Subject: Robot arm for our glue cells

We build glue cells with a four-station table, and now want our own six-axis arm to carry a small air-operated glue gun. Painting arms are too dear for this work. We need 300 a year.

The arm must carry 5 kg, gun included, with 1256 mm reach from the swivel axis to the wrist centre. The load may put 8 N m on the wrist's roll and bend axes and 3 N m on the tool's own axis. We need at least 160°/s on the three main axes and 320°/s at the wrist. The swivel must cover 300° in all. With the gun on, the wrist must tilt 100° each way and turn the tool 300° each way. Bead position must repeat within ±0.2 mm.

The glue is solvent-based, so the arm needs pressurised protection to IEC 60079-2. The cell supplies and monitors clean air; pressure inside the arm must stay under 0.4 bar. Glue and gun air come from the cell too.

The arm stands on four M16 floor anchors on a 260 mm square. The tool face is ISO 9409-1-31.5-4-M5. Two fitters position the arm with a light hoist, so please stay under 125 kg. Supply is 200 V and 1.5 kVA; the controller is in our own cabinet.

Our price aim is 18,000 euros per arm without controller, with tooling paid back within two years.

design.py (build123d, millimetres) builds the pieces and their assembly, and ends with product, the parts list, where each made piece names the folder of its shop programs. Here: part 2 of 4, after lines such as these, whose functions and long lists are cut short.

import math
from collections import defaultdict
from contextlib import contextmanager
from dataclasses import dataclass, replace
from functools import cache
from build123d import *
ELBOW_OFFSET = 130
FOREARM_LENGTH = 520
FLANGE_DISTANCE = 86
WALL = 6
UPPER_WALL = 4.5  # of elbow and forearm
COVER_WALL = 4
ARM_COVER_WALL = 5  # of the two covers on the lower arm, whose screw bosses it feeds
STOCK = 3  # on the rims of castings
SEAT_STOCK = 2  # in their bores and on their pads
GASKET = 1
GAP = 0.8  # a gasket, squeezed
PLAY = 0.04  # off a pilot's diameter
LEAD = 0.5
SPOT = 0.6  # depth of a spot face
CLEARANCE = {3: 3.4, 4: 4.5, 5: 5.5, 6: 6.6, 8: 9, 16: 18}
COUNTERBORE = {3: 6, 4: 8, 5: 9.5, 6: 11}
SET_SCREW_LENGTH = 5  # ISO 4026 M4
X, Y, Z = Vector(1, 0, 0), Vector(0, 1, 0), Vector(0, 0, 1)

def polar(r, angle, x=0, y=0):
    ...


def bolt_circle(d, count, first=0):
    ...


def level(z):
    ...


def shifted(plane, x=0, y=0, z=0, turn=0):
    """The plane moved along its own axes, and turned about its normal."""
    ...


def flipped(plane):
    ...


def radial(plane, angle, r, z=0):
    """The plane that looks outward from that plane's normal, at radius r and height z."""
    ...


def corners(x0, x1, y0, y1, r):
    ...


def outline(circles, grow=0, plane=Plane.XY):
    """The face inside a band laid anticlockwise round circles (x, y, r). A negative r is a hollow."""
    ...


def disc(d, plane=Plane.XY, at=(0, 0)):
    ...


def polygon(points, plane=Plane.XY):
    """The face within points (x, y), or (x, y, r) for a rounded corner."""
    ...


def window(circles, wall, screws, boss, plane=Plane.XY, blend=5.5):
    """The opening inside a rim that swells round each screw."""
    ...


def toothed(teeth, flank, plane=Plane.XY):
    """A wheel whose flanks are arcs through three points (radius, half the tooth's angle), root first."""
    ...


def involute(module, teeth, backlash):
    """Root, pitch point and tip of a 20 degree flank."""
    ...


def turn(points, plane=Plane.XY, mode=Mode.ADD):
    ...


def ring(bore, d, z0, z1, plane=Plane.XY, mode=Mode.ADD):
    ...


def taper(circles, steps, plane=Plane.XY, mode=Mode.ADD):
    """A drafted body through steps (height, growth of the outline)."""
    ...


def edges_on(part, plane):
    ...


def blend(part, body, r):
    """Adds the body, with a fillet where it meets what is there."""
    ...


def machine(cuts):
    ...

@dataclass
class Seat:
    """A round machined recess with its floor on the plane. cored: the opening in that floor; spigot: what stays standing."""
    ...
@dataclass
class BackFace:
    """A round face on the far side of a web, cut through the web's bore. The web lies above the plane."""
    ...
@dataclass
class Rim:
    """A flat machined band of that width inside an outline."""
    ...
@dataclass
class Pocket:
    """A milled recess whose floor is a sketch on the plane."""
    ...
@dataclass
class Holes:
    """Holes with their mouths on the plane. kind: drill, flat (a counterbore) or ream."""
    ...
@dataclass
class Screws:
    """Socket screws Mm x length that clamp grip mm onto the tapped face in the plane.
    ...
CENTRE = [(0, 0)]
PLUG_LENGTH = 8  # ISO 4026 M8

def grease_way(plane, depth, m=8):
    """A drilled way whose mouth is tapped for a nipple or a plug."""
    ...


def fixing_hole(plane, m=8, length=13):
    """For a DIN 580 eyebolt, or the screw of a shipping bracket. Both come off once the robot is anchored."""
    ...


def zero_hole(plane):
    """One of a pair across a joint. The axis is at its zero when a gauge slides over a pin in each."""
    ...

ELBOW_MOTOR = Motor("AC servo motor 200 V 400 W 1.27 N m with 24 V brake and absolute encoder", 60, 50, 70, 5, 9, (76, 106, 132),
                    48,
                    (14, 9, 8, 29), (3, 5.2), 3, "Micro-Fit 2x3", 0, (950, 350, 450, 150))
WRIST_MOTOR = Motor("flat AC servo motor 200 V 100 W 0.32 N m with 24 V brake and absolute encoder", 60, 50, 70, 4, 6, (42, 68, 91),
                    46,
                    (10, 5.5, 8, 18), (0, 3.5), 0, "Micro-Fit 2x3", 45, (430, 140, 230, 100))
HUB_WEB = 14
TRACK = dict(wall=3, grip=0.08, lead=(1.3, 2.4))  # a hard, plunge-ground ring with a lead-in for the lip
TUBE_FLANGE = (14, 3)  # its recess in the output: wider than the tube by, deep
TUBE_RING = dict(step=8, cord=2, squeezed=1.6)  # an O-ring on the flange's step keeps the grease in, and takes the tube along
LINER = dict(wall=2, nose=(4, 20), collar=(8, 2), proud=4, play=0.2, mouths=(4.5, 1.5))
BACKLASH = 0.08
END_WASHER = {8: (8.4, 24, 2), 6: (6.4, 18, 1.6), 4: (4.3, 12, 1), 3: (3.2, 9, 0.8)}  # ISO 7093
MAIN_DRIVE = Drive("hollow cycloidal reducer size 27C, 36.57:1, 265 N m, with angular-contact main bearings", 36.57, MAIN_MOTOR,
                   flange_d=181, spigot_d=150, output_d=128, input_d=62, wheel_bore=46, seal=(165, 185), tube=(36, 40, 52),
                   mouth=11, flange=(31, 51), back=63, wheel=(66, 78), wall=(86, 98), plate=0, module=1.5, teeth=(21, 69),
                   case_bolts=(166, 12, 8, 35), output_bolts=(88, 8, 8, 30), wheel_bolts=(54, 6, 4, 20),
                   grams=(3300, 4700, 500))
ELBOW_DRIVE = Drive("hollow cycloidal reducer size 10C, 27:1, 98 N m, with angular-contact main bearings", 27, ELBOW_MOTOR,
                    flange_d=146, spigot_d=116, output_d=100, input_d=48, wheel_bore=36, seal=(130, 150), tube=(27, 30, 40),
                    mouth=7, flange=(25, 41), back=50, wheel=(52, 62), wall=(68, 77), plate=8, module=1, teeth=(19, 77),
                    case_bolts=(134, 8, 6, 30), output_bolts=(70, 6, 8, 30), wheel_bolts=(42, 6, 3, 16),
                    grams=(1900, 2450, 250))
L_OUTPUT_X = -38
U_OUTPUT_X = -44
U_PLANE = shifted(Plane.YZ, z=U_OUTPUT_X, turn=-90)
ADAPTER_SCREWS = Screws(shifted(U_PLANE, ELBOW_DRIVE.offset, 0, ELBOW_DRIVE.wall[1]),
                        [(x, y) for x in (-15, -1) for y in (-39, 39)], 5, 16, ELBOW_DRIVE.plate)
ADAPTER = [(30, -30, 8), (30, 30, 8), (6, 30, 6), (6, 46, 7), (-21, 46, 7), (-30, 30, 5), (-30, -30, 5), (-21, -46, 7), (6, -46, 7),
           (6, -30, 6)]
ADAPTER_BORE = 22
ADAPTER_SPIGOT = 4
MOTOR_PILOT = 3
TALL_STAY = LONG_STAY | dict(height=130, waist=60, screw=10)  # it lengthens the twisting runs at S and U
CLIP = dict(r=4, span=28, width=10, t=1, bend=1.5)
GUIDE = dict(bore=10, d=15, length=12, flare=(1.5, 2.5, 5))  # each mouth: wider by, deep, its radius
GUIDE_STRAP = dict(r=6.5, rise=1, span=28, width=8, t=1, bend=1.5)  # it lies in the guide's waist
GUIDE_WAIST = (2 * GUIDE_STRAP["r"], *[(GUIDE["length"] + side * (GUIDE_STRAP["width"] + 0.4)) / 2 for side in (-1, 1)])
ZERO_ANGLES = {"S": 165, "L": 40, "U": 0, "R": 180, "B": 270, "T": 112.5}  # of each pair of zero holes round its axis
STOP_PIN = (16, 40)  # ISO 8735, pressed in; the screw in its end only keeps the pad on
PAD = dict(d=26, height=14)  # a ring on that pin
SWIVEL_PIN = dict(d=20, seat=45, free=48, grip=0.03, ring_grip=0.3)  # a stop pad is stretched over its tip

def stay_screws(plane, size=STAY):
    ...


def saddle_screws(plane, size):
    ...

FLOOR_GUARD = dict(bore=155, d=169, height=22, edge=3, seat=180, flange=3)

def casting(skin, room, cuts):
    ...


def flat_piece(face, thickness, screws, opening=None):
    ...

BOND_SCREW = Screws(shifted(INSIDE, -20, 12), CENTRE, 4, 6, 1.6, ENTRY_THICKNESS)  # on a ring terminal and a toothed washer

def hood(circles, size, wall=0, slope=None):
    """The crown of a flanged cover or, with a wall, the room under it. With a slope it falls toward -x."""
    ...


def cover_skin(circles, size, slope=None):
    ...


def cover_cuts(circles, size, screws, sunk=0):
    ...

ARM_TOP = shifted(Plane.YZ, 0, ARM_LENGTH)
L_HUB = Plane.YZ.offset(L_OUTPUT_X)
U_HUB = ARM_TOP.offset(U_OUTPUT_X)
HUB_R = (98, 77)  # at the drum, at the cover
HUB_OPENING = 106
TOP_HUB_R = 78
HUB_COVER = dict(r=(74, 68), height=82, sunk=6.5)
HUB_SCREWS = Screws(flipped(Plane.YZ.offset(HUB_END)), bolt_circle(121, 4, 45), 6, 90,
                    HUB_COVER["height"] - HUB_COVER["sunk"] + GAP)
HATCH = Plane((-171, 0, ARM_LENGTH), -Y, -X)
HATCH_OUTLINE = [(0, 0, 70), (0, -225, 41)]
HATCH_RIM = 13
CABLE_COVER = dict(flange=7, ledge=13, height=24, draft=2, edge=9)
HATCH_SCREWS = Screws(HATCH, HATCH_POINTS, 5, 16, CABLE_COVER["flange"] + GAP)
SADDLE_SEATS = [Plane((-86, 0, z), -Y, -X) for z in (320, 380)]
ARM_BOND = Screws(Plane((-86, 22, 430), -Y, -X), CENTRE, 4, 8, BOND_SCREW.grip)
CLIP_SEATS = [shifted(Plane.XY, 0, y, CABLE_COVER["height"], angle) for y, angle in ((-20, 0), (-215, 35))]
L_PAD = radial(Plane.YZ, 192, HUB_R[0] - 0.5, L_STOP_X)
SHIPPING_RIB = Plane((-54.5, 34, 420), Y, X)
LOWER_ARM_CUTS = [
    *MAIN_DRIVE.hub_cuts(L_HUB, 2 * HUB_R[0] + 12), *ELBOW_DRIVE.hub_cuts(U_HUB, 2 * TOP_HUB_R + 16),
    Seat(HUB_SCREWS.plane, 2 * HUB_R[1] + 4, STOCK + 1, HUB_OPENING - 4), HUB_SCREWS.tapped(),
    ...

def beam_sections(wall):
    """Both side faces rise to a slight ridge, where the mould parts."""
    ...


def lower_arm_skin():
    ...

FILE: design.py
@cache
def lower_arm_room():
    with BuildPart() as part:
        loft(beam_sections(WALL))
        web = L_OUTPUT_X - HUB_WEB - SEAT_STOCK
        turn([(0, -128), (HUB_R[1] - 7, -128, 5), (HUB_R[1] - 5, -86, 20), (HUB_R[1] + 6, web, 4), (0, web)],
             shifted(Plane.YZ, turn=-90))
        web = U_OUTPUT_X - HUB_WEB - SEAT_STOCK
        turn([(0, -153), (TOP_HUB_R - 8, -153, 5), (TOP_HUB_R - 7, web, 5), (0, web)], shifted(ARM_TOP, turn=90))
        ring(0, 140, -24.5, 0, HUB_SCREWS.plane, Mode.SUBTRACT)
        taper(HATCH_OUTLINE, [(-17, 1), (0, 1)], HATCH, Mode.SUBTRACT)
        ring(0, HUB_OPENING, -30, STOCK + 1, HUB_SCREWS.plane)
        taper(HATCH_OUTLINE, [(-25, -HATCH_RIM), (STOCK + 1, -HATCH_RIM)], HATCH)
        for seat in SADDLE_SEATS:
            taper(corners(-25, 25, -9, 9, 8), [(-22, 1), (SEAT_STOCK, 0)], seat, Mode.SUBTRACT)
        turn([(0, -22), (9, -22), (8, SEAT_STOCK), (0, SEAT_STOCK)], ARM_BOND.plane, Mode.SUBTRACT)
        turn([(0, -19), (6, -19), (9, -8), (0, -8)], SHIPPING_RIB, Mode.SUBTRACT)
        turn([(0, -31), (13, -31, 4), (15, -2), (0, -2)], L_PAD, Mode.SUBTRACT)
        turn(MAIN_DRIVE.hub_core(), L_HUB)
        turn(ELBOW_DRIVE.hub_core(), U_HUB)
    return part.part


def make_lower_arm():
    return casting(lower_arm_skin(), lower_arm_room(), LOWER_ARM_CUTS)


HUB_CLIP = shifted(Plane.XY, 0, -36, HUB_COVER["height"], 110)  # near the shoulder axis, where L hardly moves it
HUB_COVER_CUTS = [Seat(flipped(level(0)), 2 * HUB_COVER["r"][0] + 10, STOCK + 1, 100),
                  *HUB_SCREWS.passing(HUB_COVER["height"], HUB_COVER["sunk"]), saddle_screws(HUB_CLIP, CLIP).tapped()]


def clip_bosses(*seats):
    for boss in (head for seat in seats for head in saddle_screws(seat, CLIP).heads(CLIP["t"])):
        turn([(0, -14), (4.5, -14), (5.5, 0), (0, 0)], boss, Mode.SUBTRACT)


@cache
def hub_cover_skin():
    (r0, r1), height = HUB_COVER["r"], HUB_COVER["height"]
    with BuildPart() as part:
        turn([(0, -STOCK), (r0, -STOCK), (r1 + 1, height, 6), (0, height)])
    return part.part


@cache
def hub_cover_room():
    (r0, r1), height = HUB_COVER["r"], HUB_COVER["height"] - ARM_COVER_WALL
    with BuildPart() as part:
        turn([(0, -STOCK - 1), (r0 - ARM_COVER_WALL, -STOCK - 1), (r1 + 1 - ARM_COVER_WALL, height, 4), (0, height)])
        for angle in range(45, 360, 90):
            taper([(60.5, 0, 8), (75, 0, 9)], [(-STOCK - 1, 0), (height + 1, 1)], shifted(Plane.XY, turn=angle), Mode.SUBTRACT)
        clip_bosses(HUB_CLIP)
    return part.part


def make_hub_cover():
    return casting(hub_cover_skin(), hub_cover_room(), HUB_COVER_CUTS)


def make_hub_gasket():
    return flat_piece(disc(2 * HUB_COVER["r"][0]), GASKET, HUB_SCREWS, disc(HUB_OPENING))


CABLE_COVER_CUTS = [*cover_cuts(HATCH_OUTLINE, CABLE_COVER, HATCH_SCREWS),
                    *[saddle_screws(seat, CLIP).tapped() for seat in CLIP_SEATS]]


@cache
def cable_cover_room():
    with BuildPart() as part:
        add(hood(HATCH_OUTLINE, CABLE_COVER, ARM_COVER_WALL))
        clip_bosses(*CLIP_SEATS)
    return part.part


def make_cable_cover():
    return casting(cover_skin(HATCH_OUTLINE, CABLE_COVER), cable_cover_room(), CABLE_COVER_CUTS)


def make_cable_gasket():
    return flat_piece(outline(HATCH_OUTLINE), GASKET, HATCH_SCREWS, outline(HATCH_OUTLINE, -HATCH_RIM))


# ---------------------------------------------------------------- elbow housing: x along the elbow axis, the forearm toward -y
BARREL_R = 90
BARREL_END = 175
BARREL_OUTLINE = [(0, 0, BARREL_R)]
ELBOW_CAP = dict(flange=8, ledge=14, height=63, draft=16, edge=4)
CAP_SCREWS = Screws(Plane.YZ.offset(BARREL_END), bolt_circle(164, 6), 6, 20, ELBOW_CAP["flange"] + GAP)
CASE_OUTLINE = [(71, 30, 34), (71, 174, 34), (-42, 174, 34), (-45, 171, 34), (-45, 165.5, 34), (0, ELBOW_OFFSET, 57)]
# Behind the parting its shoulder falls away, so that the lower arm can pass
CASE_REAR = [*CASE_OUTLINE[:2], (-5.8, 174, 34), (-23.8, 156, 34), (-0.8, 131.5, 57), CASE_OUTLINE[-1]]
CASE_WAIST = 42
CASE_FRONT = 72
CASE_EDGE = 31
FRONT_PAD = [(x, ELBOW_OFFSET + z, r) for x, z, r in ((41, -43, 16), (41, 43, 16), (-7, 54, 9), (0, 0, 58), (-7, -54, 9))]
BACK = Plane((0, 78, 0), -X, Y)
BACK_OUTLINE = [(-79, 78, 23), (-20, 84, 29), (0, ELBOW_OFFSET, 54), (-5, 163, 37), (-71, 169, 31)]
BACK_COVER = dict(flange=7, ledge=13, height=76, draft=2.5, edge=8)  # the harness twists along the roll axis, out into it
BACK_SLOPE = dict(start=-30, angle=40, r=24)  # its crown falls away behind the motor
BACK_SCREWS = Screws(BACK, [(-91, 66.5), (-24, 61.5), (34, 96.5), (39, 159), (2, 192.5), (-80, 192)], 5, 16,
                     BACK_COVER["flange"] - SPOT + GAP)
TOP_PLATE = dict(outline=corners(-50, 50, -26, 26, 3), thickness=14, sunk=6.5)
TOP_SCREWS = Screws(Plane((38, 0, 223)), [(x, y) for x in (-26, 26) for y in (-11, 11)], 6, 20,
                    TOP_PLATE["thickness"] - TOP_PLATE["sunk"])
PLINTH = dict(top=[(20, 0, 21), (-28, 0, 21)], foot=[(20, 0, 25), (-52, 0, 25)], depth=24, blend=7)  # under the top plate
GUIDE_SEAT = Plane((0, 0, TOP_PLATE["thickness"]))
SPARE_SCREWS = Screws(level(206), [(-32, -38), (52, -38)], 5, 8, 0)  # they keep paint out of two spare mounting holes
U_STAY = shifted(Plane.YZ, *polar(30, 20), U_OUTPUT_X + ELBOW_DRIVE.wall[1], turn=200)
CASE_STAY = shifted(Plane.YZ, 6, 54, U_STAY.origin.X)  # it anchors the run that twists with R
# A skirt over the lower arm's hub, whose ends meet the elbow buffers. Its step passes the arm's shipping rib
U_SKIRT = dict(angles=(34, 127), r=(91, 100), end=(-57, -52))
U_INLET = radial(Plane.YZ, 0, BARREL_R, U_OUTPUT_X + ELBOW_DRIVE.back + 9)
U_DRAIN = radial(Plane.YZ, 270, 85, U_OUTPUT_X + ELBOW_DRIVE.drain)
BARREL_LUG = Plane((34, -36, -91.5), Y, X)  # for the shipping bracket
CAP_SHROUD = dict(angle=120, height=8)

# The roll unit's z runs forward from the web that carries it
ROLL = Plane((0, -48, ELBOW_OFFSET), X, -Y)
ROLL_UNIT = dict(d=90, length=26, output_d=70, output=40, input_d=30, input=-29, bore=21, ratio=50)
ROLL_MOUTH = 36
ROLL_WEB = 10
ROLL_PLATE = dict(outline=[(39, -43, 13), (39, 43, 13), (-7, 54, 8), (0, 0, 57), (-7, -54, 8)], t=7.5, spigot=2, lip=2, sunk=4.2)
ROLL_SEAL = (ROLL_UNIT["output_d"], 85, 7)
ROLL_PLATE_SCREWS = Screws(ROLL.offset(ROLL_MOUTH - ROLL_PLATE["t"]), [(37, 43), (-7, 55), (-51, 0), (-7, -55), (37, -43)], 4, 12,
                           ROLL_PLATE["t"] - ROLL_PLATE["sunk"])
ROLL_FLANGE = dict(d=102, z=(37, 49), pilot=70)
ROLL_PULLEY_SEAT = -15
SLEEVE = dict(bore=17, d=20, flange=30, thickness=2, end=-34)
ROLL_CASE_SCREWS = Screws(flipped(ROLL), bolt_circle(81, 8, 22.5), 4, 20, ROLL_WEB)
ROLL_OUTPUT_SCREWS = Screws(ROLL.offset(ROLL_UNIT["output"]), bolt_circle(58, 8), 5, 16, 7)
R_STAY = shifted(level(ROLL_FLANGE["z"][1] + 3), 8, turn=180)
R_ZERO = radial(ROLL, ZERO_ANGLES["R"], 59.5, 10)
R_ZERO_BOSS = dict(d=14, z=(-12, 5))  # inside the case, it keeps the zero hole out of the purged room

# Toothed belts, HTD 5M, 9 wide
BELT_PITCH = 5
BELT = dict(width=9, back=1.7)
PULLEY = dict(length=13, flange=2, rim=2.5, flare=0.4, screw_z=7, stand_off=7)  # stand_off: of a driven pulley's open end
# The flared flanges of a pair face each other across a track of 10.5, measured from the motor's flange.
BELT_TRACK = (WRIST_MOTOR.shaft[1] + PULLEY["flange"], PULLEY["stand_off"] + PULLEY["length"] - PULLEY["flange"])
GROOVE = dict(depth=2.2, root=1.6, tip=0.45, mouth=4.16)  # mouth: between the centres of the tip radii
MOTOR_TEETH, ROLL_TEETH, BEND_TEETH = 20, 32, 24
ROLL_CENTRES, BEND_CENTRES, TWIST_CENTRES = 59.2, 280, 200
MOTOR_PLATE = 4
PLATE_EARS = [(14, -37.5), (14, 37.5)]
R_MOTOR = Plane((ROLL_CENTRES, -13, ELBOW_OFFSET), X, Y)
R_PLATE_SCREWS = Screws(R_MOTOR.offset(-MOTOR_PLATE), PLATE_EARS, 5, 12, MOTOR_PLATE)
ELBOW_HOUSING_CUTS = [
    Seat(flipped(U_PLANE.offset(ELBOW_DRIVE.mouth)), 164, 26, ELBOW_DRIVE.flange_d - 6),
    Seat(CAP_SCREWS.plane, 2 * BARREL_R + 6, STOCK + 1, 144), CAP_SCREWS.tapped(),
    Seat(U_PLANE.offset(ELBOW_DRIVE.wall[1]), 146, STOCK), *ELBOW_DRIVE.housing_cuts(U_PLANE), ADAPTER_SCREWS.tapped(),
    stay_screws(U_STAY, TALL_STAY).tapped(), stay_screws(CASE_STAY).tapped(),
    Seat(ROLL_PLATE_SCREWS.plane, 156, STOCK + 1, 82), ROLL_PLATE_SCREWS.tapped(),
    Seat(ROLL, ROLL_UNIT["d"], ROLL_MOUTH - ROLL_PLATE["t"], 56, fit=True),
    Holes(ROLL, ROLL_CASE_SCREWS.points, CLEARANCE[ROLL_CASE_SCREWS.m], ROLL_WEB + SEAT_STOCK, True),
    Rim(BACK, BACK_OUTLINE, 14), BACK_SCREWS.tapped(),
    Holes(ROLL_CASE_SCREWS.plane.offset(ROLL_WEB + STOCK), ROLL_CASE_SCREWS.points, 10, STOCK, kind="flat"),
    Holes(R_PLATE_SCREWS.plane.offset(STOCK), PLATE_EARS, 20, STOCK, kind="flat"), R_PLATE_SCREWS.tapped(),
    Rim(TOP_SCREWS.plane, TOP_PLATE["outline"], 28, over=6), TOP_SCREWS.tapped(),
    Holes(SPARE_SCREWS.plane.offset(SEAT_STOCK), SPARE_SCREWS.points, 11, SEAT_STOCK, kind="flat"), SPARE_SCREWS.tapped(),
    grease_way(U_INLET, 50), Screws(U_DRAIN, CENTRE, 8, PLUG_LENGTH, 0, 12).tapped(), fixing_hole(BARREL_LUG, 6, 10),
    zero_hole(radial(Plane.YZ, ZERO_ANGLES["U"], 86.5, -12)), zero_hole(R_ZERO)]


def barrel_opening(plane=Plane.XY):
    return window(BARREL_OUTLINE, 8, CAP_SCREWS.points, 7, plane)


def back_opening(plane=Plane.XY):
    return window(BACK_OUTLINE, 7, BACK_SCREWS.points, 6, plane)


def elbow_case(wall, back):
    sections = ((CASE_REAR, back, 1.8), (CASE_REAR, CASE_WAIST - wall / 2, 0.9), (CASE_OUTLINE, 0, 0),
                (CASE_OUTLINE, wall - CASE_FRONT, 1.5))
    with BuildPart() as part:
        loft([outline(circles, -wall - draft, Plane.XZ.offset(-y)) for circles, y, draft in sections], ruled=True)
        fillet(edges_on(part, Plane.XZ.offset(CASE_FRONT - wall)), CASE_EDGE - wall)
    return part.part


def plinth():
    with BuildPart() as part:
        loft([outline(PLINTH["foot"], 0, TOP_SCREWS.plane.offset(-PLINTH["depth"])),
              outline(PLINTH["top"], 0, TOP_SCREWS.plane.offset(SEAT_STOCK))], ruled=True)
    return part.part


def stop_skirt():
    (rear, front), (inner, outer), (end, step) = U_SKIRT.values()
    with BuildPart() as part:
        turn([(78, end), (inner, end, 2), (inner, step, 2), (outer, step, 2), (outer, -36, 3), (82, -14), (78, -14)],
             shifted(Plane.YZ, turn=-90))
        extrude(polygon([(0, 0), polar(200, rear), polar(200, front)], Plane.YZ), 70, -X, mode=Mode.INTERSECT)
    return part.part


@cache
def elbow_housing_skin():
    left, case = U_OUTPUT_X + ELBOW_DRIVE.mouth - SEAT_STOCK, elbow_case(0, BACK.origin.Y - 6)
    with BuildPart() as part:
        turn([(0, -84), (72, -84), (BARREL_R, 10, 60), (BARREL_R, BARREL_END + STOCK), (0, BARREL_END + STOCK)],
             shifted(Plane.YZ, turn=-90))
        blend(part, case, 10)
        blend(part, plinth(), PLINTH["blend"])
        ring(0, 163, -90, left, Plane.YZ, Mode.SUBTRACT)
        taper(BACK_OUTLINE, [(-10, 0.3), (STOCK, 0)], BACK)
        taper(FRONT_PAD, [(0, 1.5), (STOCK - ROLL_PLATE_SCREWS.plane.origin.Y, 0)], Plane.XZ)
        add(stop_skirt())
        ring(0, 161, -60, left, Plane.YZ, Mode.SUBTRACT)
        taper(corners(-12, 24, -30, 22, 4), [(70, 1), (BARREL_R + 1, 0)], Plane.XZ)  # label pad
        taper(corners(2, 34, -100, -50, 6), [(-10, -0.3), (0, 0), (46, -1)], Plane.XZ)  # lug for the shipping bracket
    return part.part


@cache
def elbow_housing_room():
    pad = U_OUTPUT_X + ELBOW_DRIVE.wall[1] + SEAT_STOCK
    with BuildPart() as part:
        add(elbow_case(UPPER_WALL, BACK.origin.Y - 16))
        ring(0, 166, -60, pad - 11, Plane.YZ, Mode.SUBTRACT)
        turn([(0, pad - 11), (BARREL_R - UPPER_WALL, pad - 11, 4), (BARREL_R - UPPER_WALL, BARREL_END - 20, 3),
              (0, BARREL_END - 20)], shifted(Plane.YZ, turn=-90))
        turn([(0, 0), (73, 0), (71, pad), (0, pad)], Plane.YZ, Mode.SUBTRACT)
        extrude(barrel_opening(CAP_SCREWS.plane.offset(-25)), 25 + STOCK + 1)
        extrude(back_opening(BACK.offset(-20)), 20 + STOCK + 1)
        ring(0, 106, -ROLL_WEB - SEAT_STOCK, 40, ROLL, Mode.SUBTRACT)
        ring(0, R_ZERO_BOSS["d"], *R_ZERO_BOSS["z"], R_ZERO, Mode.SUBTRACT)
        for boss in ROLL_PLATE_SCREWS.heads(ROLL_PLATE_SCREWS.grip):
            turn([(0, -16), (5.5, -16), (6, 0), (0, 0)], boss, Mode.SUBTRACT)
        for boss in SPARE_SCREWS.heads():
            turn([(0, -17), (6, -17), (8, 0), (0, 0)], boss, Mode.SUBTRACT)
        for boss in R_PLATE_SCREWS.heads(MOTOR_PLATE):
            turn([(0, -55), (9, -55), (7, SEAT_STOCK), (0, SEAT_STOCK)], boss, Mode.SUBTRACT)
        turn([(0, -16), (30, -16), (30, SEAT_STOCK), (ROLL_UNIT["d"] / 2 - SEAT_STOCK, SEAT_STOCK),
              (ROLL_UNIT["d"] / 2 - SEAT_STOCK, ROLL_MOUTH + STOCK + 1), (0, ROLL_MOUTH + STOCK + 1)], ROLL)
        turn(ELBOW_DRIVE.housing_core(), U_PLANE)
    return part.part


def make_elbow_housing():
    return casting(elbow_housing_skin(), elbow_housing_room(), ELBOW_HOUSING_CUTS)


ELBOW_CAP_CUTS = [*cover_cuts(BARREL_OUTLINE, ELBOW_CAP, CAP_SCREWS),
                  Holes(level(ELBOW_CAP["flange"] + CAP_SHROUD["height"]), [CAP_SCREWS.points[CAP_SHROUD["angle"] // 60]],
                        COUNTERBORE[CAP_SCREWS.m], CAP_SHROUD["height"], kind="flat")]
BACK_COVER_CUTS = cover_cuts(BACK_OUTLINE, BACK_COVER, BACK_SCREWS, SPOT)


@cache
def elbow_cap_skin():
    with BuildPart() as part:
        add(cover_skin(BARREL_OUTLINE, ELBOW_CAP))
        taper(corners(66, 89.4, -8.5, 8.5, 5), [(2, 0), (ELBOW_CAP["flange"] + CAP_SHROUD["height"], -0.4)],
              shifted(Plane.XY, turn=CAP_SHROUD["angle"]))
    return part.part


def make_elbow_cap():
    return casting(elbow_cap_skin(), hood(BARREL_OUTLINE, ELBOW_CAP, COVER_WALL), ELBOW_CAP_CUTS)


def make_back_cover():
    return casting(cover_skin(BACK_OUTLINE, BACK_COVER, BACK_SLOPE), hood(BACK_OUTLINE, BACK_COVER, COVER_WALL, BACK_SLOPE),
                   BACK_COVER_CUTS)


def make_cap_gasket():
    return flat_piece(outline(BARREL_OUTLINE), GASKET, CAP_SCREWS, barrel_opening())


def make_back_gasket():
    return flat_piece(outline(BACK_OUTLINE), GASKET, BACK_SCREWS, back_opening())


# The roll plate lies on its outer face; the seal is pressed in from the spigot's side, against the lip.
ROLL_PLATE_CUTS = [
    Seat(level(ROLL_PLATE["t"]), 146, ROLL_PLATE["spigot"], spigot=ROLL_UNIT["d"] - PLAY, fit=True),
    Seat(level(ROLL_PLATE["lip"]), ROLL_SEAL[1], ROLL_PLATE["t"] + ROLL_PLATE["spigot"] - ROLL_PLATE["lip"], fit=True),
    Seat(level(-0.5), ROLL_SEAL[0] + 2, ROLL_PLATE["lip"] + 0.5),
    *ROLL_PLATE_SCREWS.passing(ROLL_PLATE["t"], ROLL_PLATE["sunk"], flipped(level(ROLL_PLATE["t"])))]


def make_roll_plate():
    with BuildPart() as part:
        extrude(outline(ROLL_PLATE["outline"]), ROLL_PLATE["t"] + ROLL_PLATE["spigot"], Z)
        machine(ROLL_PLATE_CUTS)
    return part.part


TOP_PLATE_CUTS = [*TOP_SCREWS.passing(TOP_PLATE["thickness"], TOP_PLATE["sunk"]), saddle_screws(GUIDE_SEAT, GUIDE_STRAP).tapped()]


def make_top_plate():
    with BuildPart() as part:
        extrude(outline(TOP_PLATE["outline"]), TOP_PLATE["thickness"])
        machine(TOP_PLATE_CUTS)
    return part.part


# ---------------------------------------------------------------- forearm: y along the roll axis, from above the elbow axis
SIDE_OUTLINE = [(-189, 0, 54), (-546, 17, 32), (-546, -17, 32)]
FORK_GAP = 76
FORK_SLOT = [(0, -400, FORK_GAP / 2), (0, -620, FORK_GAP / 2)]
CHEEK_FLOOR = 46
CHEEK_FACE = 62
SIDE_COVER = dict(height=9, floor=4, edge=4, sunk=4.2)
TWIN_SCREWS = [(-240, 46), (-225, 46)]
SIDE_POINTS = [(y, s * z) for y, z in ((-569, 25), (-490, 42), (-400, 43.5), (-295, 45), *TWIN_SCREWS, (-166, 40)) for s in (-1, 1)]
SIDE_POINTS.append((-571.5, 0))
SIDES = [Plane(origin=(0, 0, 0), x_dir=Y, z_dir=X * s) for s in (1, -1)]  # the B belt's, the T belt's
SIDE_SCREWS = [Screws(side.offset(CHEEK_FACE), SIDE_POINTS, 4, 12, SIDE_COVER["height"] - SIDE_COVER["sunk"] + GAP)
               for side in SIDES]
ROOT = Plane((0, ROLL.origin.Y - ROLL_FLANGE["z"][1], 0), X, Y)
ROOT_WEB = dict(t=10, bore=64)
# The forearm is screwed to the roll flange from inside. The driver comes through four plugged holes in the fork
ROOT_SCREWS = Screws(flipped(ROOT), [(x, y) for y in (-30, 30) for x in (-26, 26)], 5, 20, ROOT_WEB["t"],
                     ROLL_FLANGE["z"][1] - ROLL_FLANGE["z"][0])
DRIVER_HOLES = Screws(Plane((0, -377, 0), X, -Y), ROOT_SCREWS.points, 8, PLUG_LENGTH, 0, 20)
B_MOTOR = Plane((CHEEK_FLOOR, BEND_CENTRES - FOREARM_LENGTH, 0), -Y, -X)
T_MOTOR = Plane((-CHEEK_FLOOR, TWIST_CENTRES - FOREARM_LENGTH, 0), -Y, X)
LEDGE = 12
PLATE_SCREWS = [Screws(flipped(motor), PLATE_EARS, 5, 12, MOTOR_PLATE, LEDGE) for motor in (B_MOTOR, T_MOTOR)]
B_SEAT, SLEEVE_SEAT = (shifted(side, -FOREARM_LENGTH, 0, CHEEK_FLOOR) for side in SIDES)
NOZZLE = dict(height=12, socket=12)
NOZZLE_STUDS = [Screws(Plane((s * CHEEK_FLOOR, -416, 34), Y, X * s), CENTRE, 5, 7, 0, CHEEK_FLOOR - FORK_GAP / 2) for s in (1, -1)]
# A screw on each cheek's inner face closes a spare hole for a hose clip.
CHEEK_HOLES = [Screws(Plane((s * CHEEK_FLOOR, -410, 39), Y, X * s), CENTRE, 4, 6, 0, CHEEK_FLOOR - FORK_GAP / 2) for s in (1, -1)]
CHEEK_SCREWS = [replace(holes, plane=flipped(holes.plane.offset(0.7 - holes.through))) for holes in CHEEK_HOLES]
B_ZERO_BOSS = (-FOREARM_LENGTH, 42)  # the T cheek's wall swells round the zero hole
CHEEK_BOSSES = [(), (B_ZERO_BOSS,)]
FOREARM_BOND = Screws(Plane((CHEEK_FLOOR, -151, 0), Y, X), CENTRE, 4, 8, BOND_SCREW.grip, 7)

# Flat strain-wave units of size 17, and the mitre stage between them
WAVE_UNIT = dict(d=62, output_d=44, input_d=20, ratio=50)
BEND_UNIT = dict(flange_d=79, flange=6, output=-20, shaft=20)
CROSS_SLEEVE = dict(flange_d=64, flange=5, pilot=40, play=0.2, track=28, nose=25)  # it centres itself on the pivot bearing
B_CASE_SCREWS = Screws(B_SEAT, bolt_circle(71, 6), 4, 12, BEND_UNIT["flange"], CHEEK_FLOOR - FORK_GAP / 2)
SLEEVE_SCREWS = Screws(SLEEVE_SEAT, bolt_circle(53, 4), 4, 12, CROSS_SLEEVE["flange"], CHEEK_FLOOR - FORK_GAP / 2)


@cache
def side_opening(stock=0, bosses=()):
    return window(SIDE_OUTLINE, WALL + stock, [*SIDE_POINTS, *bosses], 5.5 + stock)


FOREARM_CUTS = [
    Seat(ROOT, ROLL_FLANGE["d"] + 10, STOCK + 1, ROOT_WEB["bore"] - 4),
    Seat(ROOT.offset(-3.5), ROLL_FLANGE["pilot"], 3.5, ROOT_WEB["bore"] - 4, fit=True),
    BackFace(ROOT.offset(-ROOT_WEB["t"]), 90), *ROOT_SCREWS.passing(ROOT_WEB["t"], 0, ROOT.offset(-ROOT_WEB["t"])),
    *[Rim(side.offset(CHEEK_FACE), SIDE_OUTLINE, 15) for side in SIDES],
    *[Pocket(side.offset(CHEEK_FLOOR), side_opening(0, bosses), CHEEK_FACE - CHEEK_FLOOR)
      for side, bosses in zip(SIDES, CHEEK_BOSSES)],
    Seat(B_SEAT.offset(-9), WAVE_UNIT["d"], 9, WAVE_UNIT["d"] - 6, fit=True),
    Seat(SLEEVE_SEAT.offset(-9), CROSS_SLEEVE["pilot"], 9, CROSS_SLEEVE["pilot"] - 6, fit=True),
    *[screws.tapped() for screws in (*SIDE_SCREWS, *PLATE_SCREWS, B_CASE_SCREWS, SLEEVE_SCREWS, DRIVER_HOLES, *NOZZLE_STUDS,
                                     *CHEEK_HOLES, FOREARM_BOND)],
    zero_hole(radial(ROOT_SCREWS.plane, ZERO_ANGLES["R"], ROLL_FLANGE["d"] / 2 + 0.2, ROOT_WEB["t"] / 2)),
    zero_hole(radial(shifted(Plane.YZ, -FOREARM_LENGTH), ZERO_ANGLES["B"], 49.5, -44))]


def ridged(x):
    """A section whose two sides, at x and -x, have draft from the level parting."""
    return polygon([(x, 0), (x - 1.2, 60), (1.2 - x, 60), (-x, 0), (1.2 - x, -60), (x - 1.2, -60)], Plane.XZ)


@cache
def forearm_skin():
    r, x = ROLL_FLANGE["d"] / 2, CHEEK_FACE + STOCK
    with BuildPart() as part:
        extrude(outline(SIDE_OUTLINE, 0, Plane.YZ), x + 1, both=True)
        extrude(ridged(x), 600, -Y, mode=Mode.INTERSECT)
        taper(FORK_SLOT, [(-60, 1.1), (0, 0), (60, 1.1)], mode=Mode.SUBTRACT)
        turn([(0, STOCK), (r, STOCK), (r + 1, -92), (0, -92)], ROOT)
    return part.part


@cache
def forearm_room():
    with BuildPart() as part:
        extrude(outline([SIDE_OUTLINE[0], (-372, 39, 12), (-372, -39, 12)], -UPPER_WALL, Plane.YZ), CHEEK_FLOOR - LEDGE, both=True)
        taper(FORK_SLOT, [(-60, UPPER_WALL + 1), (60, UPPER_WALL + 1)], mode=Mode.SUBTRACT)
        for boss in DRIVER_HOLES.heads():
            turn([(0, -DRIVER_HOLES.through), (8.5, -DRIVER_HOLES.through), (10, 5), (0, 5)], boss, Mode.SUBTRACT)
        extrude(outline(corners(-355, -165, -32, 32, 6), 0, Plane.YZ), CHEEK_FACE, both=True)  # motor windows
        web, r = -ROOT_WEB["t"] - SEAT_STOCK, ROLL_FLANGE["d"] / 2 - UPPER_WALL
        turn([(0, STOCK + 1), (ROOT_WEB["bore"] / 2, STOCK + 1), (ROOT_WEB["bore"] / 2, web), (r, web), (r, -30), (37, -40), (0, -40)],
             ROOT)
        extrude(outline(corners(-39, 39, -40, 40, 25), 0, ROOT.offset(-25)), -50)
        for side, bosses in zip(SIDES, CHEEK_BOSSES):
            extrude(side.offset(CHEEK_FLOOR + SEAT_STOCK) * side_opening(SEAT_STOCK, bosses), CHEEK_FACE - CHEEK_FLOOR + SEAT_STOCK)
        ring(0, WAVE_UNIT["d"] - 2 * SEAT_STOCK, -8, 4, B_SEAT)
        ring(0, CROSS_SLEEVE["pilot"] - 2 * SEAT_STOCK, -8, 4, SLEEVE_SEAT)
    return part.part


def make_forearm():
    return casting(forearm_skin(), forearm_room(), FOREARM_CUTS)


SIDE_COVER_CUTS = [Rim(flipped(level(0)), SIDE_OUTLINE, 14), *SIDE_SCREWS[0].passing(SIDE_COVER["height"], SIDE_COVER["sunk"])]


@cache
def side_cover_skin():
    with BuildPart() as part:
        taper(SIDE_OUTLINE, [(-STOCK, 0), (SIDE_COVER["height"], -0.5)])
        fillet(edges_on(part, level(SIDE_COVER["height"])), SIDE_COVER["edge"])
    return part.part


@cache
def side_cover_room():
    with BuildPart() as part:
        extrude(level(-STOCK - 1) * side_opening(), STOCK + 1 + SIDE_COVER["height"] - SIDE_COVER["floor"])
        fillet(edges_on(part, level(SIDE_COVER["height"] - SIDE_COVER["floor"])), 2.5)
    return part.part

def make_side_cover():
    return casting(side_cover_skin(), side_cover_room(), SIDE_COVER_CUTS)


def make_side_gasket():
    return flat_piece(outline(SIDE_OUTLINE), GASKET, SIDE_SCREWS[0], side_opening())


# ---------------------------------------------------------------- wrist: the origin where B and T meet
WRIST_R = 37
WRIST_HALF = 36
TWIST = Plane((0, 0, 0), X, -Y)
CROSS = Plane((0, 0, 0), -Y, -X)
WRIST_FRONT = 70.5
CARRIER = dict(hub=24, flange=(42, 46))
TWIST_UNIT = dict(case=(46, 68), output=71, pilot=20, pilot_depth=2.5, bore=14, hub=(47, 59), cam=(34, 49, 55))
WRIST_CAP = dict(d=70, z=(68, 71, 79), seal=(40, 47, 4), sunk=3.5)
TOOL_FLANGE = dict(d=40, recess=20, depth=9, pin=5, circle=31.5)  # ISO 9409-1-31.5-4-M5
MITRE = dict(module=1, teeth=20, mounting=20, hub=16, face=5, toe=8, screw_z=16)  # it passes through the pivot bearing
SHAFT_D = 8
SHAFT_FLAT = 3.5
SHAFT_GRIP = 0.004  # k5: only the rings that turn are tight
BORE_PLAY = 0.01  # H7
SHIM = (8, 14, 0.5)  # DIN 988, chosen at assembly to set each mitre gear's cone
PIVOT_FIT = dict(grip=0.01, play=0.015, end=0.5)  # K7 in the wrist; g6 on the sleeve, where it floats clear of the shoulder
CROSS_SEAL = (12, 18, 3)
SMALL_BEARING = (8, 10.6, 16, 5)  # 688: bore, between the rings, outside, width
PIVOT_BEARING = (25, 28.8, 37, 7)  # 6805
PIVOT_SEAL = (28, 37, 4)
BEND_SEAL = (62, 68, 4)
CARTRIDGE_MOUTH = MITRE["mounting"] + 1
BEARING_PLACES = (CARTRIDGE_MOUTH + 3, CARTRIDGE_MOUTH + 18)
SNAP_RING = (14.2, 16.8, 1)  # for a 16 mm bore, as it sits
SNAP_GROOVE = (SNAP_RING[1], BEARING_PLACES[0] - SNAP_RING[2] - 0.1, BEARING_PLACES[0])
BEARING_END = BEARING_PLACES[1] + SMALL_BEARING[3]
PIVOT_AT = 24
B_OUTPUT = Plane.YZ.offset(CHEEK_FLOOR + BEND_UNIT["output"])
B_OUTPUT_SCREWS = Screws(flipped(B_OUTPUT), bolt_circle(24, 6), 4, 12, 6)
TWIST_SCREWS = Screws(TWIST.offset(CARRIER["flange"][0]), bolt_circle(56, 6, 30), 3, 40,
                      WRIST_CAP["z"][2] - WRIST_CAP["sunk"] - CARRIER["flange"][0])
# Three pairs of screws lie sunk between the tool's holes, and hold 40 N m by friction
FLANGE_SCREWS = Screws(level(TWIST_UNIT["output"]), [polar(15, a + s * 14) for a in (0, 180, 270) for s in (-1, 1)], 3, 16, 10)
TOOL_PIN = [polar(TOOL_FLANGE["circle"] / 2, 90)]
FLANGE_DOWEL = 12  # a diamond pin in the far end of the tool's pin hole: it clocks the flange to the reducer
# A nipple takes the place of the screw on top to grease the mitre gears. The strain-wave units come greased for life.
WRIST_INLET = Plane((0, -27, WRIST_R + 3))
WRIST_DRAIN = radial(Plane.YZ, 290, WRIST_R)
WRIST_HOUSING_CUTS = [
    Seat(Plane.YZ.offset(WRIST_HALF), 2 * WRIST_R + 6, STOCK + 1),
    Seat(B_OUTPUT.offset(2), BEND_SEAL[1], WRIST_HALF - B_OUTPUT.origin.X - 2, fit=True),
    Seat(B_OUTPUT, WAVE_UNIT["output_d"], 2, fit=True),
    Holes(B_OUTPUT, B_OUTPUT_SCREWS.points, CLEARANCE[4], B_OUTPUT_SCREWS.grip + SEAT_STOCK, True),
    Seat(CROSS.offset(WRIST_HALF), 2 * WRIST_R + 6, STOCK + 1, 28),
    Seat(CROSS.offset(PIVOT_AT), PIVOT_BEARING[2] - PIVOT_FIT["grip"], WRIST_HALF - PIVOT_AT, 28, fit=True),
    Holes(CROSS.offset(PIVOT_AT), CENTRE, 33, PIVOT_AT + B_OUTPUT.origin.X - B_OUTPUT_SCREWS.grip, kind="flat"),
    Seat(TWIST.offset(WRIST_FRONT), 2 * WRIST_R + 6, STOCK + 1, 54),
    Seat(TWIST_SCREWS.plane, WAVE_UNIT["d"], WRIST_FRONT - CARRIER["flange"][0], 28, fit=True),
    TWIST_SCREWS.tapped(), Holes(WRIST_INLET, CENTRE, 12, SPOT, kind="flat"),
    grease_way(WRIST_INLET, 24, 6), grease_way(WRIST_DRAIN, 21),
    zero_hole(radial(Plane.YZ, ZERO_ANGLES["B"], WRIST_R, -28)), zero_hole(radial(TWIST, ZERO_ANGLES["T"], WRIST_HALF - 0.5, 24))]


@cache
def wrist_housing_skin():
    with BuildPart() as part:
        ring(0, 2 * WRIST_R, -WRIST_HALF - STOCK - 1, WRIST_HALF + STOCK + 1, Plane.YZ)
        extrude(ridged(WRIST_HALF + STOCK), 40, both=True, mode=Mode.INTERSECT)
        turn([(0, 0), (WRIST_HALF - 0.5, 0), (WRIST_HALF - 0.5, WRIST_FRONT + SEAT_STOCK), (0, WRIST_FRONT + STOCK)], TWIST)
        taper(corners(-11, 11, -44, -18, 4), [(20, 0.5), (WRIST_INLET.origin.Z, 0)])  # grease pad
    return part.part


@cache
def wrist_housing_room():
    with BuildPart() as part:
        ring(0, 29, -18, WRIST_HALF + STOCK + 1, CROSS)
        floor, r = CARRIER["flange"][0] + SEAT_STOCK, WAVE_UNIT["d"] / 2 - SEAT_STOCK
        turn([(0, -28), (18, -28, 12), (18, floor), (r, floor), (r, WRIST_FRONT + STOCK + 1), (0, WRIST_FRONT + STOCK + 1)], TWIST)
    return part.part


def make_wrist_housing():
    return casting(wrist_housing_skin(), wrist_housing_room(), WRIST_HOUSING_CUTS)


# ---------------------------------------------------------------- turned pieces
# Each has two half sections (radius, z), inside and outside, with z rising. A third size rounds that corner.
def turned_piece(inside, outside, cuts=()):
    with BuildPart() as part:
        turn(outside + inside[::-1])
        machine(cuts)
    return part.part


def plain(d, z0, z1, edge=0):
    """A plain length; its ends are chamfered inward by edge, or outward if that is negative."""
    r, e = d / 2, abs(edge)
    return [(r - edge, z0), (r, z0 + e), (r, z1 - e), (r - edge, z1)] if edge else [(r, z0), (r, z1)]


def tube_section(drive):
    bore, d, _ = drive.tube
    end, ledge, top = drive.wall[1] + 3, TUBE_FLANGE[1] - TUBE_RING["squeezed"], TUBE_FLANGE[1] - 0.1
    flange = plain(d + TUBE_FLANGE[0] - PLAY, 0, ledge) + plain(d + TUBE_RING["step"], ledge, top)
    return plain(bore, 0, end, -LEAD), [*flange, (d / 2, top), (d / 2, end - 1.5), (d / 2 - LEAD, end)]


def make_main_cable_tube():
    return turned_piece(*tube_section(MAIN_DRIVE))


def make_elbow_cable_tube():
    return turned_piece(*tube_section(ELBOW_DRIVE))


def liner_section(drive):
    bore, d, _ = drive.tube
    nose, collar, stem = ((size - LINER["play"]) / 2 for size in (d + LINER["nose"][0], d + LINER["collar"][0], bore))
    start, ledge, end = -LINER["nose"][1], -LINER["collar"][1], tube_section(drive)[0][-1][1] + LINER["proud"]
    r, (wide, narrow) = bore / 2 - LINER["wall"], LINER["mouths"]
    return ([(r + wide + 0.2, start), (r, start, wide), (r, end, narrow), (r + narrow + 0.2, end)],
            [(nose - LEAD, start), (nose, start + LEAD), (nose, ledge), (collar, ledge), (collar, 0), (stem, 0), (stem, end)])


def make_main_liner():
    return turned_piece(*liner_section(MAIN_DRIVE))


def make_elbow_liner():
    return turned_piece(*liner_section(ELBOW_DRIVE))


def floor_guard_section():
    size = FLOOR_GUARD
    inner, outer, top, edge = size["bore"] / 2, size["d"] / 2, size["height"], size["edge"]
    return ([(inner + LEAD, 0), (inner, LEAD), (inner, top, edge), (inner + edge + 0.2, top)],
            [*plain(size["seat"] - 0.5, 0, size["flange"]), (outer, size["flange"]), (outer, top, edge), (outer - edge - 0.2, top)])


def make_floor_guard():
    return turned_piece(*floor_guard_section())


def swivel_pin_section():
    size, top = SWIVEL_PIN, SWIVEL_PIN["free"] + PAD["height"]
    r, tip, foot = (size["d"] + size["grip"]) / 2, (STOP_PIN[0] + size["ring_grip"]) / 2, -size["seat"]
    return plain(0, foot, top), [(r - LEAD, foot), (r, foot + 2), (r, size["free"]), (tip, size["free"]), (tip, top - 2),
                                 (tip - LEAD, top)]


SWIVEL_PIN_CUTS = [fixing_hole(level(SWIVEL_PIN["free"] + PAD["height"]), 8, 9)]  # for the puller


def make_swivel_pin():
    return turned_piece(*swivel_pin_section(), SWIVEL_PIN_CUTS)


def hose_guide_section():
    r, length, (wider, deep, bend) = GUIDE["bore"] / 2, GUIDE["length"], GUIDE["flare"]
    return [(r + wider, 0), (r, deep, bend), (r, length - deep, bend), (r + wider, length)], plain(GUIDE["d"], 0, length, LEAD)


def make_hose_guide():
    with BuildPart() as part:
        add(turned_piece(*hose_guide_section()))
        ring(GUIDE_WAIST[0], GUIDE["d"], *GUIDE_WAIST[1:], mode=Mode.SUBTRACT)
    return part.part


def track_section(drive, stock=0):
    r, width, (inward, lead) = drive.seal[0] / 2 + stock, drive.track[1] - drive.track[0], TRACK["lead"]
    return (plain(drive.track_bore - 2 * stock, 0, width, -LEAD - stock),
            [(r, 0), (r, width - lead * (1 + stock / inward)), (r - inward - stock, width)])


def make_main_seal_track():
    return turned_piece(*track_section(MAIN_DRIVE))


def make_elbow_seal_track():
    return turned_piece(*track_section(ELBOW_DRIVE))


def centre_wheel(drive):
    width = drive.wheel[1] - drive.wheel[0]
    with BuildPart() as part:
        extrude(toothed(drive.teeth[1], involute(drive.module, drive.teeth[1], BACKLASH)), width, Z)
        turn([(0, 0), *plain(drive.wheel_bore, 0, width, -LEAD), (0, width)], mode=Mode.SUBTRACT)
        machine(drive.wheel_screws().passing(width))
    return part.part


def pinion_bore(drive):
    """The end screw and its washer lie in a recess."""
    _, shoulder, d, tip = drive.motor.shaft
    recess, end = drive.pinion_length - (tip - shoulder) - 0.5, drive.pinion_length
    return [*plain(END_WASHER[drive.motor.end_screw][1] + 1, 0, recess), (d / 2, recess), (d / 2, end - LEAD), (d / 2 + LEAD, end)]


def pinion(drive):
    width, reach = drive.motor.key
    with BuildPart() as part:
        extrude(toothed(drive.teeth[0], involute(drive.module, drive.teeth[0], BACKLASH)), drive.pinion_length, Z)
        turn([(0, 0), *pinion_bore(drive), (0, drive.pinion_length)], mode=Mode.SUBTRACT)
        Box(reach + KEY_GAP, width, drive.pinion_length, align=(Align.MIN, Align.CENTER, Align.MIN),
            mode=Mode.SUBTRACT)  # DIN 6885 keyway
    return part.part


KEY_GAP = 0.2


def make_main_wheel():
    return centre_wheel(MAIN_DRIVE)


def make_elbow_wheel():
    return centre_wheel(ELBOW_DRIVE)


def make_main_pinion():
    return pinion(MAIN_DRIVE)


def make_elbow_pinion():
    return pinion(ELBOW_DRIVE)


MOTOR_ADAPTER_CUTS = [Holes(level(ELBOW_DRIVE.plate), CENTRE, ADAPTER_BORE, ELBOW_DRIVE.plate + ADAPTER_SPIGOT, True),
                      Seat(level(ELBOW_DRIVE.plate - MOTOR_PILOT - 0.5), ELBOW_MOTOR.pilot, MOTOR_PILOT + 0.5, fit=True),
                      ELBOW_MOTOR.screws(level(ELBOW_DRIVE.plate), 16, ELBOW_DRIVE.plate).tapped(),
                      *ADAPTER_SCREWS.passing(ELBOW_DRIVE.plate)]


def make_motor_adapter():
    with BuildPart() as part:
        extrude(polygon(ADAPTER), ELBOW_DRIVE.plate, Z)
        ring(0, ELBOW_DRIVE.pinion_room - PLAY, -ADAPTER_SPIGOT, 0)
        machine(MOTOR_ADAPTER_CUTS)
    return part.part


MOTOR_PLATE_CUTS = [WRIST_MOTOR.screws(level(MOTOR_PLATE), 10, MOTOR_PLATE).tapped()]


def motor_plate_blank():
    """Slots in its ears let the belt be tensioned."""
    half = [(31, 31, 4), (25, 31, 1), (25, 44, 4), (6, 44, 5), (6, 31, 2), (-31, 31, 6)]
    slots = [outline([(x - 2, y, CLEARANCE[5] / 2), (x + 2, y, CLEARANCE[5] / 2)]) for x, y in PLATE_EARS]
    return polygon(half + [(x, -y, r) for x, y, r in reversed(half)]).cut(disc(WRIST_MOTOR.pilot + 0.3), *slots).face()


def make_motor_plate():
    with BuildPart() as part:
        extrude(motor_plate_blank(), MOTOR_PLATE, Z)
        machine(MOTOR_PLATE_CUTS)
    return part.part


def pulley_radius(teeth):
    return teeth * BELT_PITCH / (2 * math.pi) - 0.57  # the belt's cords lie 0.57 above the tips


def pulley_section(teeth, bore):
    r, flange, length = pulley_radius(teeth), PULLEY["flange"], PULLEY["length"]
    return plain(bore, 0, length, -0.3), [*plain(2 * (r + PULLEY["rim"]), 0, flange - PULLEY["flare"]), (r + 1, flange),
                                          *plain(2 * r, flange, length)]


def pulley_cuts(teeth, bore):
    r = pulley_radius(teeth)
    return [Screws(Plane((r, 0, PULLEY["screw_z"]), Y, X), CENTRE, 4, SET_SCREW_LENGTH, 0, r - bore / 2 + 1).tapped()]


def groove_circles(teeth, angle=0):
    """One HTD groove: a round root, between flanks that flare out to two tip radii."""
    r = pulley_radius(teeth) - GROOVE["tip"]
    half = math.degrees(math.asin(GROOVE["mouth"] / 2 / r))
    root = polar(pulley_radius(teeth) - GROOVE["depth"] + GROOVE["root"], angle)
    return [(*polar(r, angle - half), GROOVE["tip"]), (*root, -GROOVE["root"]), (*polar(r, angle + half), GROOVE["tip"])]


def pulley(teeth, bore):
    inside, outside = pulley_section(teeth, bore)
    with BuildPart() as part:
        extrude(outline([circle for k in range(teeth) for circle in groove_circles(teeth, 360 * k / teeth)]), PULLEY["length"], Z)
        turn([(0, 0), *outside[:3], (0, PULLEY["flange"])])
        turn([(0, 0), *inside, (0, PULLEY["length"])], mode=Mode.SUBTRACT)
        machine(pulley_cuts(teeth, bore))
    return part.part


def make_small_pulley():
    return pulley(MOTOR_TEETH, SHAFT_D)


def make_bend_pulley():
    return pulley(BEND_TEETH, SHAFT_D)


def make_roll_pulley():
    return pulley(ROLL_TEETH, ROLL_UNIT["input_d"])


def roll_flange_section():
    (back, front), face, pilot = ROLL_FLANGE["z"], ROLL_UNIT["output"], (ROLL_FLANGE["pilot"] - 2 * PLAY) / 2
    r = ROLL_UNIT["output_d"] / 2
    return ([(r + LEAD, back), (r, back + LEAD), (r, face), (11, face), (11, front), (14, front + 3)],
            [*plain(ROLL_FLANGE["d"], back, front, LEAD), (pilot, front), (pilot, front + 3 - LEAD), (pilot - LEAD, front + 3)])


ROLL_FLANGE_CUTS = [stay_screws(R_STAY).tapped(), replace(ROOT_SCREWS, plane=level(ROLL_FLANGE["z"][1])).tapped(),
                    *ROLL_OUTPUT_SCREWS.passing(ROLL_OUTPUT_SCREWS.grip + 5, 5, level(ROLL_UNIT["output"]))]


def make_roll_flange():
    return turned_piece(*roll_flange_section(), ROLL_FLANGE_CUTS)


def roll_sleeve_section():
    face, neck = ROLL_UNIT["output"], ROLL_UNIT["output"] - SLEEVE["thickness"]
    return plain(SLEEVE["bore"], SLEEVE["end"], face, -LEAD), plain(SLEEVE["d"], SLEEVE["end"],
                                                                    neck) + plain(SLEEVE["flange"] - 0.1, neck, face)


def make_roll_sleeve():
    return turned_piece(*roll_sleeve_section())


def bearing_bore(end):
    """The shaft slides in with its two bearings from the gear's side, to a shoulder that takes its thrust. A snap ring keeps it."""
    r, z = (SMALL_BEARING[2] + BORE_PLAY) / 2, CARTRIDGE_MOUTH
    return [(r + LEAD, z), (r, z + LEAD), (r, BEARING_END), *plain(13, BEARING_END, end)]


def cartridge(inside, outside, cuts):
    with BuildPart() as part:
        add(turned_piece(inside, outside, cuts))
        ring(0, *SNAP_GROOVE, mode=Mode.SUBTRACT)
    return part.part


def cross_sleeve_section():
    size, z, shoulder = CROSS_SLEEVE, CARTRIDGE_MOUTH, PIVOT_AT + PIVOT_BEARING[3] + PIVOT_FIT["end"]
    end, pilot, nose = CHEEK_FLOOR + size["flange"], FORK_GAP / 2 + 1, size["nose"] - PIVOT_FIT["play"]
    r, floor = CROSS_SEAL[1] / 2, end - CROSS_SEAL[2] - LEAD
    return ([*bearing_bore(floor), (r, floor), (r, end - LEAD), (r + LEAD, end)],
            [(nose / 2 - LEAD, z), *plain(nose, z + LEAD, shoulder), (size["track"] / 2 - LEAD, shoulder),
             *plain(size["track"], shoulder + LEAD, pilot), *plain(size["pilot"] - size["play"], pilot, CHEEK_FLOOR),
             *plain(size["flange_d"], CHEEK_FLOOR, end, 0.3)])


CROSS_SLEEVE_CUTS = SLEEVE_SCREWS.passing(CROSS_SLEEVE["flange"], 0, level(CHEEK_FLOOR))


def make_cross_sleeve():
    return cartridge(*cross_sleeve_section(), CROSS_SLEEVE_CUTS)


def twist_carrier_section():
    back, front = CARRIER["flange"]
    return bearing_bore(front), plain(CARRIER["hub"], CARTRIDGE_MOUTH, back) + plain(WAVE_UNIT["d"] - PLAY, back, front, 0.3)


TWIST_CARRIER_CUTS = TWIST_SCREWS.passing(CARRIER["flange"][1] - CARRIER["flange"][0], 0, level(CARRIER["flange"][0]))


def make_twist_carrier():
    return cartridge(*twist_carrier_section(), TWIST_CARRIER_CUTS)


CROSS_SHAFT_END = CHEEK_FLOOR + PULLEY["stand_off"] + PULLEY["length"]
# An end screw clamps wave generator, spacers and inner rings against the twist shaft's collar.
TWIST_SHAFT_END = TWIST_UNIT["hub"][1] - 0.5
GENERATOR_SCREW = Screws(level(TWIST_SHAFT_END), CENTRE, 4, 10, END_WASHER[4][2] + 0.5)
FLAT_LENGTH = 12


def shaft_section(end, stock=0):
    toe, collar = MITRE["toe"], MITRE["mounting"] + SHIM[2]
    slip, tight = SHAFT_D / 2 - 0.01, (SHAFT_D + SHAFT_GRIP) / 2 + stock  # the ends slide into gear and hub
    return plain(0, toe, end), [(slip - LEAD, toe), (slip, toe + LEAD), (slip, collar), *plain(10.4, collar, BEARING_PLACES[0]),
                                (tight, BEARING_PLACES[0]),
                                (tight, BEARING_END), (slip, BEARING_END + 1), (slip, end - LEAD), (slip - LEAD, end)]


def shaft_flats(end):
    return [(MITRE["toe"], MITRE["mounting"] - 1), (end - FLAT_LENGTH - 0.5, end)]


def mitre_shaft(end, cuts=()):
    with BuildPart() as part:
        add(turned_piece(*shaft_section(end), cuts))
        for z0, z1 in shaft_flats(end):
            with Locations((SHAFT_FLAT, 0, z0)):
                Box(2, SHAFT_D, z1 - z0, align=(Align.MIN, Align.CENTER, Align.MIN), mode=Mode.SUBTRACT)
    return part.part


def make_cross_shaft():
    return mitre_shaft(CROSS_SHAFT_END)


def make_twist_shaft():
    return mitre_shaft(TWIST_SHAFT_END, [GENERATOR_SCREW.tapped()])


BEARING_SPACER = (8.1, 10.4, BEARING_PLACES[1] - BEARING_PLACES[0] - SMALL_BEARING[3])  # between the inner rings
GENERATOR_SPACER = (*BEARING_SPACER[:2], TWIST_UNIT["hub"][0] - BEARING_END)
PULLEY_SPACER = CHEEK_FLOOR + PULLEY["stand_off"] - BEARING_END


def spacer_section(bore, d, length):
    return plain(bore, 0, length), plain(d, 0, length)


def make_bearing_spacer():
    return turned_piece(*spacer_section(*BEARING_SPACER))


def make_generator_spacer():
    return turned_piece(*spacer_section(*GENERATOR_SPACER))


def pulley_spacer_section(stock=0):
    """Its nose bears on the bearing's inner ring, and leads the cross seal's lip onto the ground track."""
    nose, r = BEARING_SPACER[1] / 2, CROSS_SEAL[0] / 2
    return (plain(SHAFT_D - 2 * stock, 0, PULLEY_SPACER),
            [(nose, 0), (r + stock, 2 + 2 * stock / (r - nose)), (r + stock, PULLEY_SPACER)])


def make_pulley_spacer():
    return turned_piece(*pulley_spacer_section())


def wrist_cap_section():
    (back, shoulder, front), (_, seal, width) = WRIST_CAP["z"], WRIST_CAP["seal"]
    return ([*plain(WAVE_UNIT["output_d"] + 1, back, front - width - 1), (seal / 2, front - width - 1), (seal / 2, front - LEAD),
             (seal / 2 + LEAD, front)],
            plain(WAVE_UNIT["d"] - PLAY, back, shoulder) + plain(WRIST_CAP["d"], shoulder, front, 1))


WRIST_CAP_CUTS = TWIST_SCREWS.passing(WRIST_CAP["z"][2] - WRIST_CAP["z"][0], WRIST_CAP["sunk"], level(WRIST_CAP["z"][0]))


def make_wrist_cap():
    return turned_piece(*wrist_cap_section(), WRIST_CAP_CUTS)


# ---------------------------------------------------------------- tool: z along the twist axis, y up
TOOL_SPACER = 10
BRACKET_BACK = FLANGE_DISTANCE + TOOL_SPACER
BRACKET_THICKNESS = 16
BRACKET_FRONT = BRACKET_BACK + BRACKET_THICKNESS
BRACKET_TOP = 47
BRACKET = [(20, -66), (20, 40), (14, BRACKET_TOP), (-14, BRACKET_TOP), (-20, 40), (-20, -66)]
TOOL_SCREWS = Screws(level(FLANGE_DISTANCE), bolt_circle(TOOL_FLANGE["circle"], 4, 45), 5, 25, 18)
GUN_BLOCK = dict(outline=[(20, -69), (20, -34), (8, -34, 4), (8, -20), (-8, -20), (-8, -34, 4), (-20, -34), (-20, -69)],
                 thickness=14, sunk=6.5)
BLOCK_SCREWS = Screws(level(BRACKET_FRONT), [(-14.5, -60), (14.5, -60)], 4, 16, GUN_BLOCK["thickness"] - GUN_BLOCK["sunk"])
GUN_D = 21
GUN_FLAT = 9.5
GUN = Plane((0, -12, BRACKET_FRONT + GUN_BLOCK["thickness"] + GUN_FLAT), X, -Y)  # z runs from its top to its nozzle
GUN_LENGTH = 110
GUN_SCREWS = Screws(Plane((0, -GUN_FLAT, 0), X, -Y), [(0, 28), (0, 44)], 4, 12, GUN_BLOCK["thickness"] - GUN_BLOCK["sunk"])
GUN_DOWEL = (3, 10)  # a pair on each side of the gun block brings the nozzle back to its place
DOWEL_SLACK = 0.75  # each way, in the slot that takes the second of a pair
BLOCK_DOWELS = [(-14.5, -42), (14.5, -42)]
GUN_DOWELS = [(0, 14), (0, 53)]
SPACER_SPIGOT = (14, 2)
INLET = dict(stud=5, reach=12, body=12, drop=6, neck=11, hexagon=15, height=32, bore=2.5)  # the glue's swivel elbow
INLET_STUD = Screws(radial(Plane.XY, 132, GUN_D / 2 - 1.5, 85), CENTRE, 6, INLET["stud"], 0)
INLET_SOCKET = Screws(Plane((-INLET["height"], 0, INLET["reach"] + 2), Z, -X), CENTRE, 5, 4, 0)
FITTING_HEIGHT = 21
GUN_PORTS = {"glue": Plane(INLET_STUD.plane.location * INLET_SOCKET.plane.offset(FITTING_HEIGHT).location),
             "trigger": Plane((-15.5, 5, 22), X, -Z), "spray": Plane((17, 0, 70), X, -Z)}
POST = dict(d=12, length=30, stud=9, body=16, waist=(6.5, 22, 26))  # the waist keeps a tie
FRONT_POST = POST | dict(length=48, body=20, waist=(6.5, 36, 45))  # its tip stays clear of the forearm in every pose of the wrist
POST_SEATS = [Plane((-9, 31, BRACKET_FRONT)), Plane((0, BRACKET_TOP, BRACKET_BACK + BRACKET_THICKNESS / 2), X, Y)]


def dowel_holes(plane, points, spare=0):
    return Holes(plane, points, GUN_DOWEL[0], GUN_DOWEL[1] / 2 + spare, kind="ream")


def hole_and_slot(plane, points):
    """What slips over a pair of dowels: the slot points to the hole."""
    hole = dowel_holes(plane, points[:1], 0.5)
    first, second = (Vector(*point) for point in points)
    ends = [second + (second - first).normalized() * DOWEL_SLACK * side for side in (-1, 1)]
    return [hole, Pocket(plane.offset(-hole.depth), outline([(end.X, end.Y, hole.d / 2) for end in ends]), hole.depth, hole.d / 2)]


def tool_flange_section():
    face, floor, pilot = TWIST_UNIT["output"], FLANGE_DISTANCE - TOOL_FLANGE["depth"], TWIST_UNIT["pilot"] - PLAY
    r, back = TOOL_FLANGE["recess"] / 2, face - TWIST_UNIT["pilot_depth"] + 0.5  # the pilot stays off its floor
    return ([(0, back), (0, floor), (r, floor), (r, FLANGE_DISTANCE - LEAD), (r + LEAD, FLANGE_DISTANCE)],
            [(pilot / 2 - 0.3, back), *plain(pilot, back + 0.3, face), *plain(TOOL_FLANGE["d"], face, FLANGE_DISTANCE, LEAD)])


FLANGE_THICKNESS = FLANGE_DISTANCE - TWIST_UNIT["output"]
TOOL_FLANGE_CUTS = [*FLANGE_SCREWS.passing(FLANGE_THICKNESS, FLANGE_THICKNESS - FLANGE_SCREWS.grip, FLANGE_SCREWS.plane),
                    TOOL_SCREWS.tapped(), Holes(TOOL_SCREWS.plane, TOOL_PIN, TOOL_FLANGE["pin"], FLANGE_THICKNESS, True, "ream"),
                    zero_hole(radial(Plane.XY, ZERO_ANGLES["T"], TOOL_FLANGE["d"] / 2, FLANGE_DISTANCE - 4))]


def make_tool_flange():
    return turned_piece(*tool_flange_section(), TOOL_FLANGE_CUTS)


def tool_spacer_section():
    r, back = (TOOL_FLANGE["recess"] - PLAY) / 2, FLANGE_DISTANCE - 4
    nose, front = (SPACER_SPIGOT[0] - PLAY) / 2, BRACKET_BACK + SPACER_SPIGOT[1]
    return plain(8, back, front), [(r - LEAD, back), (r, back + LEAD), (r, FLANGE_DISTANCE),
                                   *plain(TOOL_FLANGE["d"], FLANGE_DISTANCE, BRACKET_BACK, 0.3),
                                   (nose, BRACKET_BACK), (nose, front - LEAD), (nose - LEAD, front)]


TOOL_SPACER_CUTS = [*TOOL_SCREWS.passing(TOOL_SPACER, 0, TOOL_SCREWS.plane),
                    Holes(level(BRACKET_BACK), TOOL_PIN, TOOL_FLANGE["pin"] + 0.1, TOOL_SPACER, True)]


def make_tool_spacer():
    return turned_piece(*tool_spacer_section(), TOOL_SPACER_CUTS)
